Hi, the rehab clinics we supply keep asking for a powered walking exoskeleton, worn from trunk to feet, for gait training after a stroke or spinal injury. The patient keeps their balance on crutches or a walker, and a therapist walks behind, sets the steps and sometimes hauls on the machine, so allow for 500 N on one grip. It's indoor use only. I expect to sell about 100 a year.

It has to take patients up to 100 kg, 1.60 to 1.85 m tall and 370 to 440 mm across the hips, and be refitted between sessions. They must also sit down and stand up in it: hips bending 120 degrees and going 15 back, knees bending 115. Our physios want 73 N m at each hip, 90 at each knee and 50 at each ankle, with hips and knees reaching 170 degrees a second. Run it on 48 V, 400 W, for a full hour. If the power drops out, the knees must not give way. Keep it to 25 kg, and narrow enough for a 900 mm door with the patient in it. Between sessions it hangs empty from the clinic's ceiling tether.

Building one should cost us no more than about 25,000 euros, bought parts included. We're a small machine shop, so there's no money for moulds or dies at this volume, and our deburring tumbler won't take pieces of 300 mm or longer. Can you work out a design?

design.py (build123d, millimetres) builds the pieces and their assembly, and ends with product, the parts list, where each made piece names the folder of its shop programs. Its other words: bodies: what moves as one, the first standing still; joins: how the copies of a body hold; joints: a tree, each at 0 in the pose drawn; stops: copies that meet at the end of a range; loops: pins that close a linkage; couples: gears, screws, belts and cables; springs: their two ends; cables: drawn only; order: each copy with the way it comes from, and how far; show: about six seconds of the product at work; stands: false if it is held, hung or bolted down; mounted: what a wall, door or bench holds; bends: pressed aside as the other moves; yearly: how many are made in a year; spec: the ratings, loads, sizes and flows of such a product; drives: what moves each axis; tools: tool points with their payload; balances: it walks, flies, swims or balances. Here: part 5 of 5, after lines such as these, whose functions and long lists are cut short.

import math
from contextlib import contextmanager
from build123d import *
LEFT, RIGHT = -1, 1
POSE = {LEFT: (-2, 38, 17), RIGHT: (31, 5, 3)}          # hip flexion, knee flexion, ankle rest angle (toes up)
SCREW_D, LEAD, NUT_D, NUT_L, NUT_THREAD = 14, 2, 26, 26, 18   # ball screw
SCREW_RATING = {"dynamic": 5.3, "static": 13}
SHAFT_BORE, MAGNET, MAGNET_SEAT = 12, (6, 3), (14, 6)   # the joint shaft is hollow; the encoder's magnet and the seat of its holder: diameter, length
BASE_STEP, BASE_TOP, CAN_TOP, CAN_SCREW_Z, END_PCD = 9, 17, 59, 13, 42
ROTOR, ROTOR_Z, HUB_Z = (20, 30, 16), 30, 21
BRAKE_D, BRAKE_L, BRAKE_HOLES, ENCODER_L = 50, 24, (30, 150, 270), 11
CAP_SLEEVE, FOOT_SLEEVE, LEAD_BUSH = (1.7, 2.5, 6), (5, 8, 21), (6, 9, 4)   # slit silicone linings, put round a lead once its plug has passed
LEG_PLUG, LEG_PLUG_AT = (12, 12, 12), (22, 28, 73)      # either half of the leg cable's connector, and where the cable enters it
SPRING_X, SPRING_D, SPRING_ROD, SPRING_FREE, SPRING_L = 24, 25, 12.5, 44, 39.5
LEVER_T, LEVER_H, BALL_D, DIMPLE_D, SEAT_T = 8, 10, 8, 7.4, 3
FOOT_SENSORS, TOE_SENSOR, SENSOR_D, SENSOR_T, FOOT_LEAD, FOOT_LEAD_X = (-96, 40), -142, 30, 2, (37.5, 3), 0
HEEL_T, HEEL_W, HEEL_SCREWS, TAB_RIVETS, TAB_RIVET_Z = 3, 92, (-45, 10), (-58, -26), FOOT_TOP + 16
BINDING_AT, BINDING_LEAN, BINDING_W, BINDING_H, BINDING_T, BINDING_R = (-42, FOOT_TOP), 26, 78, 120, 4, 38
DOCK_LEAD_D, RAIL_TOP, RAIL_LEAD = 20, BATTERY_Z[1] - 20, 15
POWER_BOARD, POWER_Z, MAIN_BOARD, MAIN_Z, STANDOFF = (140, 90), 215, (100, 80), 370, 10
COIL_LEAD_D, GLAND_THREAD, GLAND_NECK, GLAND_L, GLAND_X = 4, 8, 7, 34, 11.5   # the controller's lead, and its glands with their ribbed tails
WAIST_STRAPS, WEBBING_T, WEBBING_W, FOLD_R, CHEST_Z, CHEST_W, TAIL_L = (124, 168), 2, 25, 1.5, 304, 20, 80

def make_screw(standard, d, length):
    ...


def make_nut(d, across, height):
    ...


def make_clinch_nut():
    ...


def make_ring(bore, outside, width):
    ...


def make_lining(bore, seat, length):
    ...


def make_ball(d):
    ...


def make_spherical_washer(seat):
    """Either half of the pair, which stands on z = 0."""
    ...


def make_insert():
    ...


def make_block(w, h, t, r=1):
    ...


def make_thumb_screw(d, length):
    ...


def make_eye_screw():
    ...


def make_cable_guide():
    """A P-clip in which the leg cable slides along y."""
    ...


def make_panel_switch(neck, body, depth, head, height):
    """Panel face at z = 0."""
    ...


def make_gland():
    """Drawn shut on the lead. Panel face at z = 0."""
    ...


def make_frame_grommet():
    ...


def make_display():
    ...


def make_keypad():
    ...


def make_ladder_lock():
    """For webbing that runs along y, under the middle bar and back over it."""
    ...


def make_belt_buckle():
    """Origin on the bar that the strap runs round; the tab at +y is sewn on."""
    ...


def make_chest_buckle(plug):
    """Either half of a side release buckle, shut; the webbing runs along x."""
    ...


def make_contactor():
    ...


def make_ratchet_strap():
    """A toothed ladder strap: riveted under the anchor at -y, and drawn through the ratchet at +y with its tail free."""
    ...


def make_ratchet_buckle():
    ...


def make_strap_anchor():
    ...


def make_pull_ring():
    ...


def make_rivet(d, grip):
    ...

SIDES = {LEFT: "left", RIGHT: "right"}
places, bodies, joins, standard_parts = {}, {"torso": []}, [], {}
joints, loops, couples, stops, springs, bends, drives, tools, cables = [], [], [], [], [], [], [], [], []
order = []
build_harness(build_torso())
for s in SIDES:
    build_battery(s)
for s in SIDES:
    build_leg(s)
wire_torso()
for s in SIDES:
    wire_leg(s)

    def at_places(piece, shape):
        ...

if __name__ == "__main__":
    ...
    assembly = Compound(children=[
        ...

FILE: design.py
        *at_places("Seat ball", make_ball(BALL_D)),  # Seat ball
        *at_places("Cap sleeve", make_lining(*CAP_SLEEVE)),  # Cap sleeve
        *at_places("Foot sleeve", make_lining(*FOOT_SLEEVE)),  # Foot sleeve
        *at_places("Lead bush", make_lining(*LEAD_BUSH)),  # Lead bush
        *at_places("Bearing locknut", make_nut(10, 16, 5)),  # Bearing locknut
        *at_places("Locknut M6", make_nut(6, 10, 7)),  # Locknut M6
        *at_places("Locknut M5", make_nut(5, 8, 6.2)),  # Locknut M5
        *at_places("Locknut M4", make_nut(4, 7, 5)),  # Locknut M4
        *at_places("Jam nut M8", make_nut(8, 13, 4)),  # Jam nut M8
        *at_places("Clinch nut", make_clinch_nut()),  # Clinch nut
        *at_places("Washer", make_ring(8.4, 16, 1.6)),  # Washer
        *at_places("Large washer", make_ring(5.3, 15, 1.2)),  # Large washer
        *at_places("Seat washer", make_spherical_washer(True)),  # Seat washer
        *at_places("Ball washer", make_spherical_washer(False)),  # Ball washer
        *at_places("Standoff", make_ring(3, 4.2, STANDOFF)),  # Standoff
        *at_places("Insert", make_insert()),  # Insert
        *at_places("Rivet", make_rivet(4, HEEL_T + BINDING_T)),  # Rivet
        *at_places("Buckle rivet", make_rivet(4, BINDING_T + WEBBING_T + 2)),  # Buckle rivet
        *at_places("Switch nut M16", make_nut(16, 19, 3)),  # Switch nut M16
        *at_places("Switch nut M7", make_nut(7, 9, 2)),  # Switch nut M7
        *at_places("Cradle magnet", make_ring(0, 12, 3)),  # Cradle magnet
        *at_places("Rotation lock", make_screw("ISO4762", 8, 25)),  # Rotation lock
        *at_places("Battery screw", make_thumb_screw(5, 14)),  # Battery screw
        *at_places("Cable eye", make_eye_screw()),  # Cable eye
        *at_places("Cable guide", make_cable_guide()),  # Cable guide
        *at_places("Cell pack", make_block(44, 66, 240, 6)),  # Cell pack
        *at_places("Battery plug", make_block(22, 10, 12)),  # Battery plug
        *at_places("Battery socket", make_block(24, 10, 12)),  # Battery socket
        *at_places("Leg cable plug", make_block(*LEG_PLUG)),  # Leg cable plug
        *at_places("Leg cable socket", make_block(*LEG_PLUG)),  # Leg cable socket
        *at_places("Contactor", make_contactor()),  # Contactor
        *at_places("Stop button", make_panel_switch(16, 15, 26, 28, 18)),  # Stop button
        *at_places("Main switch", make_panel_switch(16, 15, 26, 13, 5)),  # Main switch
        *at_places("Brake release button", make_panel_switch(7, 6.5, 14, 5, 5)),  # Brake release button
        *at_places("Cable gland", make_gland()),  # Cable gland
        *at_places("Gland nut", make_nut(GLAND_THREAD, 11, 3)),  # Gland nut
        *at_places("Frame grommet", make_frame_grommet()),  # Frame grommet
        *at_places("Touchscreen", make_display()),  # Touchscreen
        *at_places("Keypad", make_keypad()),  # Keypad
        *at_places("Foot sensor", make_ring(0, SENSOR_D, 2)),  # Foot sensor
        *at_places("Sole amplifier", make_block(14, 30, 6)),  # Sole amplifier
        *at_places("Ratchet buckle", make_ratchet_buckle()),  # Ratchet buckle
        *at_places("Ratchet strap", make_ratchet_strap()),  # Ratchet strap
        *at_places("Strap anchor", make_strap_anchor()),  # Strap anchor
        *at_places("Ladder lock", make_ladder_lock()),  # Ladder lock
        *at_places("Belt buckle", make_belt_buckle()),  # Belt buckle
        *at_places("Chest buckle", make_chest_buckle(False)),  # Chest buckle
        *at_places("Chest buckle plug", make_chest_buckle(True)),  # Chest buckle plug
        *at_places("Pull ring", make_pull_ring()),  # Pull ring
    ])


def made(material, finish, *names):
    return {name: {"folder": name.lower().replace(" ", "_"), "material": material, "finish": finish} for name in names}


def handed(*names):
    return [f"{hand} {name}" for name in names for hand in ("Left", "Right")]


def bought(name, finish, material, grams, *threads):
    return {"bought": name, "finish": finish, "material": material, "grams": grams,
            **({"threads": [{"male": male, "d": d, "pitch": pitch, "from": a, "to": b} for male, d, pitch, a, b in threads]} if threads else {})}


def stride(left, right, seconds):
    move = {}
    for s, (hip, knee, ankle) in ((LEFT, left), (RIGHT, right)):
        move |= {f"{SIDES[s]} hip": hip - POSE[s][0], f"{SIDES[s]} knee": knee - POSE[s][1], f"{SIDES[s]} ankle": ankle}
    return {"move": move, "seconds": seconds, "steady": seconds < 1}


ANODISED, COVERS, CLOTHS = "#26262b anodised aluminium", "#34353b plastic", "#33363f fabric"
BALL_SCREW = f"ball screw {SCREW_D} x {LEAD} with threaded nut of two circuits and machined end, " + "C {dynamic} kN, C0 {static} kN".format(**SCREW_RATING)
MOTOR = "frameless brushless motor 50 x 14, 48 V 200 W, 0.5 N m rated, 1.4 N m peak, 4000 rpm"
BRAKE = "spring-applied brake 2 N m with D-bore hub, 48 V 8 W"
ENCODER = "incremental kit encoder 1024 lines with commutation tracks, 5 V"
CONNECTOR = "blade connector 5 poles, 60 V 30 A"
GAIT = {LEFT: [(18, 64, 0), (38, 66, -2), (44, 40, -6), (33, 6, -8), (37, 29, -9), (27, 40, 2), (13, 40, 9), (-2, 38, 0)],
        RIGHT: [(37, 29, -3), (33, 48, 9), (19, 61, 9), (-2, 42, 9), (18, 68, 4), (40, 70, 0), (44, 40, 0), (31, 5, 0)]}
SEATED = (88, 96, 0)

product = {
    "name": "Powered gait-training exoskeleton",
    "yearly": 100,
    "pieces": {
        **made("aluminium 7075-T6", ANODISED, "Hip housing", "Hip housing lid", "Knee housing", "Knee housing lid", "Yoke", "Thigh sleeve",
               "Thigh bracket", "Shank", "Shin arm", "Ankle socket", "Width slide", "Frame angle", "Rotor hub", *handed("thigh arm", "hip block", "hip crank")),
        **made("aluminium 6061-T6", ANODISED, "Joint cap", "Magnet holder", "Motor base", "Motor can", "Pelvis beam", "Cross bar", "Belt bar", *handed("ankle housing", "ankle lid")),
        **made("aluminium 7075-T6", "#26262b paint", *handed("footplate")),
        **made("aluminium 6061-T6", "black paint", "Handle", *handed("stay")),
        **made("aluminium 5052-H32", "black paint", "Torso frame", "Heel plate"),

        **made("stainless steel 303", "stainless steel", "Spring seat"),
        **made("structural steel S355", "zinc steel", "Hanging eye"),
        **made("alloy steel 42CrMo4", "blackened steel", "Hip link", "Knee link", "Shank rod", "Ankle lever", *handed("thigh rod")),
        **made("bearing steel 100Cr6", "steel", "Yoke pin", "Joint shaft"),
        **made("spring steel", "blackened steel", "Track"),
        **made("PA12", COVERS, "Hip motor cover", "Hip motor lid", "Knee motor cover", "Knee motor lid", "Knee guard", "Cable clamp", "Shin shell", "Pelvis cover", "Rear cover", "Top cover",
               "Controller case", "Controller back", "Battery case", "Battery lid", *handed("driver box", "thigh shell", "battery dock")),
        **made("ABS", "#45464a plastic", "Hip panel", "Knee panel", "Hip pad plate"),
        **made("rubber NBR", "black rubber", "Stop pad", "Load puck", *handed("sole", "sensor mat")),
        **made("rubber NBR", "#45464a rubber", *handed("tread")),
        **made("foam", "dark grey foam", "Back foam", "Lumbar foam", "Hip foam"),
        **made("foam", CLOTHS, "Knee pad"),
        **made("fabric", CLOTHS, "Back pad", "Lumbar pad", "Hip pad", "Thigh pad", "Thigh liner", "Shin pad", "Thigh strap", "Upper shin strap", "Lower shin strap", "Binding", "Binding flap",
               "Torso belt", "Inner belt", *handed("shoulder strap")),
        **made("fabric", "#1f2024 fabric", "Thigh tape", "Upper shin tape", "Lower shin tape", "Thigh hook tape", "Upper shin hook tape", "Lower shin hook tape", "Belt hook tape",
               "Waist strap", "Chest strap", "Strap tail", "Stay sleeve", "Shoulder hanger", "Shoulder webbing", *handed("shoulder liner")),
        **made("FR4", "green plastic", "Driver board", "Power board", "Main board"),
        **standard_parts,
        **{f"{kind} ball screw": bought(BALL_SCREW, "steel", "steel", 192, (True, 10, 1, [0, 0, HUB_Z], [0, 0, 13])) for kind in ("Hip", "Knee")},
        "Ball nut": bought(BALL_SCREW, "steel", "steel", 80, (True, NUT_THREAD, 1, [0, 0, 0], [0, 0, 11])),
        "Motor stator": bought(MOTOR, "copper", "steel", 110),
        "Motor rotor": bought(MOTOR, "steel", "steel", 35),
        "Knee brake": bought(BRAKE, "zinc steel", "steel", 220, *[(False, 3, 0.5, [s * END_PCD / 2, 0, BRAKE_L], [s * END_PCD / 2, 0, BRAKE_L - 6]) for s in (-1, 1)]),
        "Brake disc": bought(BRAKE, "steel", "steel", 20),
        "Motor encoder": bought(ENCODER, "black plastic", "PBT-GF30", 10),
        "Encoder disc": bought(ENCODER, "aluminium", "aluminium", 3),
        "Joint encoder": bought("absolute magnetic encoder module 20 mm, 12 bit, 3.3 V", "green plastic", "FR4", 2),
        "Encoder magnet": bought("diametrically magnetised NdFeB encoder magnet {} x {}".format(*MAGNET), "chrome", "steel", 0.6),
        "Joint bearing": bought("drawn-cup needle bearing HK 2010", "steel", "steel", 12),
        "Thrust washer": bought("PTFE-faced thrust washer 26 x 36 x 1", "bronze", "steel", 3.5),
        "Crank pin": bought("hardened ground bearing pin 10 h6 x 20", "steel", "steel", 12),
        **{f"Tail bearing {ring}": {"bought": "BEARING 688"} for ring in ("inner", "outer")},
        **{f"Thrust bearing {ring}": bought("angular-contact ball bearing 7200, 10 x 30 x 9", "steel", "steel", grams) for ring, grams in (("inner", 9), ("outer", 22))},
        "Link bush": bought("dry plain bearing bush ISO 3547, steel-backed and PTFE-lined, 10 x 12 x 10", "bronze", "steel", 2.5),
        "Track roller": bought("needle track roller RSTO 5, 7 x 16 x 7.8", "steel", "steel", 8.5),
        "Peel shim": bought("laminated shim ring 25 x 29.8 x 0.3", "steel", "steel", 0.5),
        "Friction shim": bought("diamond-coated friction shim 6.4 x 16 x 0.2", "steel", "steel", 0.3),
        "Ankle bush": bought("flanged dry plain bearing bush ISO 3547, steel-backed and PTFE-lined, 12 x 14 x 9", "bronze", "bronze", 4),
        "Ankle spring": bought(f"die spring ISO 10243 {SPRING_D} x {SPRING_FREE}, extra heavy, 244 N/mm", "yellow paint", "spring steel", 62),
        "Seat ball": {"bought": f"BALL {BALL_D}"},
        **{name: bought("slit silicone cable grommet sleeve {} x {} x {}".format(*size), "black rubber", "silicone", grams)
           for name, size, grams in (("Cap sleeve", CAP_SLEEVE, 0.02), ("Foot sleeve", FOOT_SLEEVE, 0.4), ("Lead bush", LEAD_BUSH, 0.1))},
        "Bearing locknut": {"bought": "ISO4035 M10x1"},
        "Locknut M6": {"bought": "ISO7040 M6"},
        "Locknut M5": {"bought": "ISO7040 M5"},
        "Clinch nut": {"bought": "CLINCH M5"},
        "Large washer": bought("large washer ISO 7093 for M5", "zinc steel", "steel", 1.4),
        "Locknut M4": {"bought": "ISO10511 M4"},
        "Jam nut M8": {"bought": "ISO4035 M8", "finish": "blackened steel"},
        "Washer": {"bought": "ISO7089 M8"},
        "Seat washer": bought("conical seat DIN 6319 D for M8", "blackened steel", "steel", 3.5),
        "Ball washer": bought("spherical washer DIN 6319 C for M8", "blackened steel", "steel", 2.5),
        "Standoff": {"bought": f"STANDOFF M3x{STANDOFF}"},
        "Insert": {"bought": "INSERT M5x8"},
        "Rivet": {"bought": f"RIVET 4x{HEEL_T + BINDING_T}"},
        "Buckle rivet": {"bought": f"RIVET 4x{BINDING_T + WEBBING_T + 2}"},
        "Switch nut M16": bought("panel nut M16 x 1", "zinc steel", "steel", 3, (False, 16, 1, [0, 0, 0], [0, 0, 3])),
        "Switch nut M7": bought("panel nut M7 x 0.75", "zinc steel", "steel", 0.6, (False, 7, 0.75, [0, 0, 0], [0, 0, 2])),
        "Cradle magnet": {"bought": "MAGNET 12x3"},
        "Rotation lock": {"bought": "ISO4762 M8x25", "finish": "zinc steel"},
        "Battery screw": bought("knurled thumb screw M5 x 14", "blackened steel", "steel", 11, (True, 5, 0.8, [0, 0, 0], [0, 0, -14])),
        "Cable eye": bought("eye screw M6, eye 16", "stainless steel", "stainless steel", 16, (True, 6, 1, [0, 0, 0], [0, 0, -8])),
        "Cable guide": bought("P-clip for 12 mm cable", "stainless steel", "stainless steel", 8),
        "Cell pack": bought("lithium-ion pack 13S2P of 18650 cells, 48 V 5 Ah 30 A, with protection board and thermistor", "blue plastic", "plastic", 1220),
        "Battery plug": bought(CONNECTOR + ", plug", "black plastic", "PBT-GF30 V0", 7),
        "Battery socket": bought(CONNECTOR + ", socket", "black plastic", "PBT-GF30 V0", 7),
        **{f"Leg cable {half}": bought("keyed, latching in-line connector, 2 power and 6 signal poles, 60 V 20 A", "black plastic", "PBT-GF30 V0", 3) for half in ("plug", "socket")},
        "Contactor": bought("sealed DC contactor with arc blow-out, breaks 50 A at 200 V DC, coil 12 V 4 W", "black plastic", "plastic", 120),
        "Stop button": bought("emergency stop button 16 mm, 2 NC, 60 V 3 A", "red plastic", "plastic", 18, (True, 16, 1, [0, 0, 0], [0, 0, -6.5])),
        "Main switch": bought("latching changeover push switch 16 mm, 60 V 3 A", "stainless steel", "stainless steel", 16, (True, 16, 1, [0, 0, 0], [0, 0, -6.5])),
        "Brake release button": bought("momentary push button 7 mm, 60 V 0.5 A", "black plastic", "plastic", 3, (True, 7, 0.75, [0, 0, 0], [0, 0, -6.5])),
        "Cable gland": bought("cable gland M8 with strain relief and bend protector, grips 3 to 5 mm", "black plastic", "PA6", 3, (True, GLAND_THREAD, 1.25, [0, 0, 0], [0, 0, -GLAND_NECK])),
        "Gland nut": bought("gland locknut M8", "black plastic", "PA6", 0.3, (False, GLAND_THREAD, 1.25, [0, 0, 0], [0, 0, 3])),
        "Frame grommet": bought(f"slit grommet for a {DOCK_LEAD_D} mm hole in 3 mm sheet", "black rubber", "rubber", 1.2),
        "Touchscreen": bought("colour touchscreen module 114 x 69 with serial controller, 12 V 2 W", "#1c2f66 plastic", "glass", 85),
        "Keypad": bought("keypad module, 6 keys", "light grey plastic", "plastic", 12),
        "Foot sensor": bought("thin force sensor 30 mm, 1000 N", "steel", "plastic", 4),
        "Sole amplifier": bought("two-channel bridge amplifier with plug-in sockets, 3.3 V", "black plastic", "plastic", 6),
        "Ratchet buckle": bought("ratchet buckle for 22 mm strap", "aluminium", "aluminium", 24),
        "Ratchet strap": bought("toothed ladder strap 22 x 250 for ratchet buckles", "black plastic", "TPU", 13),
        "Strap anchor": bought("strap anchor buckle 22 mm", "aluminium", "aluminium", 8),
        "Ladder lock": bought("ladder lock for 25 mm webbing", "#8d9096 plastic", "acetal (POM)", 4),
        "Belt buckle": bought("loop buckle for 38 mm webbing with sew-on tab", "#8d9096 plastic", "acetal (POM)", 4),
        **{name: bought("side release buckle for 20 mm webbing", "black plastic", "acetal (POM)", 4) for name in ("Chest buckle", "Chest buckle plug")},
        "Pull ring": bought("strap ring 36 x 4 with sew-on tab", "#8d9096 plastic", "acetal (POM)", 2),
    },
    "bodies": bodies,
    "joins": joins,
    "joints": joints,
    "loops": loops,
    "couples": couples,
    "stops": stops,
    "springs": springs,
    "bends": bends,
    "drives": drives,
    "tools": tools,   # the legs that it swings; in stance the wearer's weight passes through the footplates to the floor
    # Supply rails
    #   48 V pack rail: two 13S2P packs of 5 Ah, by blade connectors and 5 mm leads to the power board, each through its 20 A fuse and ideal-diode MOSFET circuit.
    #   48 V drive rail, 30 A peak: through the DC contactor (two 4.5 mm leads, and a 2.5 mm lead for its coil), by a 6 mm cable to each hip driver and by the 12 mm leg cable to each knee driver.
    #     It is charged through 220 ohms before the contactor shuts. Above 57.9 V a comparator switches a 200 W chopper on, whose resistors have a thermal fuse and a thermistor.
    #     The hip cables are soldered to their drivers and plug into the power board. Each leg cable ends in a latching connector in the knee's box, with 4 mm tails and a 3 mm bus lead to the driver.
    #   48 V logic rail, 2 A: from the pack rail through the main switch.
    #   48 V enable rail, 0.8 A: from the logic rail through the stop button; with the CAN pair in the same cables to each driver, where it alone feeds brake, relay, gates and processor.
    #   12 V rail, 1.4 A: the power board's converter, for the contactor's coil, the main board and the controller.
    #   5 V, for the motor encoders, and 3.3 V, for joint encoders, sole amplifier and processors: made on each driver board and on the main board.
    # Loads and inputs
    #   Each motor (5 A rated, 14 A peak): three-phase bridge of its driver board, 4 mm lead. On the hips' boards a two-pole 16 A relay, held open by the enable rail, shorts the phases when power drops. Each motor encoder: 2.5 mm lead. Each joint encoder: 1.6 mm lead.
    #   Each knee brake (0.17 A): brake output of the knee's driver, from the enable rail, 2 mm lead; with the main switch off, the button on the rear cover and its own release button, in series, feed it from the pack rail, 1.6 mm leads.
    #   Forefoot sensors (two in parallel, either side of the toe bend) and heel sensor: 1 mm leads to the sole amplifier, and its two 1.6 mm pairs through the shank to the knee's driver.
    #   Stop button: 3 mm lead. One pole drops the contactor; the other cuts the enable rail, so that the motors lose their gates and the knees lock, whatever the firmware does. Main switch: 3 mm lead.
    #   Touchscreen and keypad: coiled 4 mm lead, with a gland at each end, to the main board, which carries the inertial sensor. There is no fan.
    "cables": cables,
    "order": order,
    "show": [stride(*pose, 0.45) for pose in zip(GAIT[LEFT], GAIT[RIGHT])] + [stride(SEATED, SEATED, 1.4), stride(GAIT[LEFT][-1], GAIT[RIGHT][-1], 1.4)],
    "stands": False,
    "mounted": ["Hanging eye-1"],   # it hangs from a ceiling tether when empty, and is worn when it walks
    "balances": True,               # it walks, but the wearer keeps the balance, on crutches or a walker
    "spec": {"grams": 25000, "volts": 48, "watts": 400, "run_hours": 1,
             "loads": [{"joint": f"{hand} {j}", "newton_metres": torque} for hand in SIDES.values() for j, torque in (("hip", 73), ("knee", 90), ("ankle", 50))]},   # a wearer of 100 kg
}
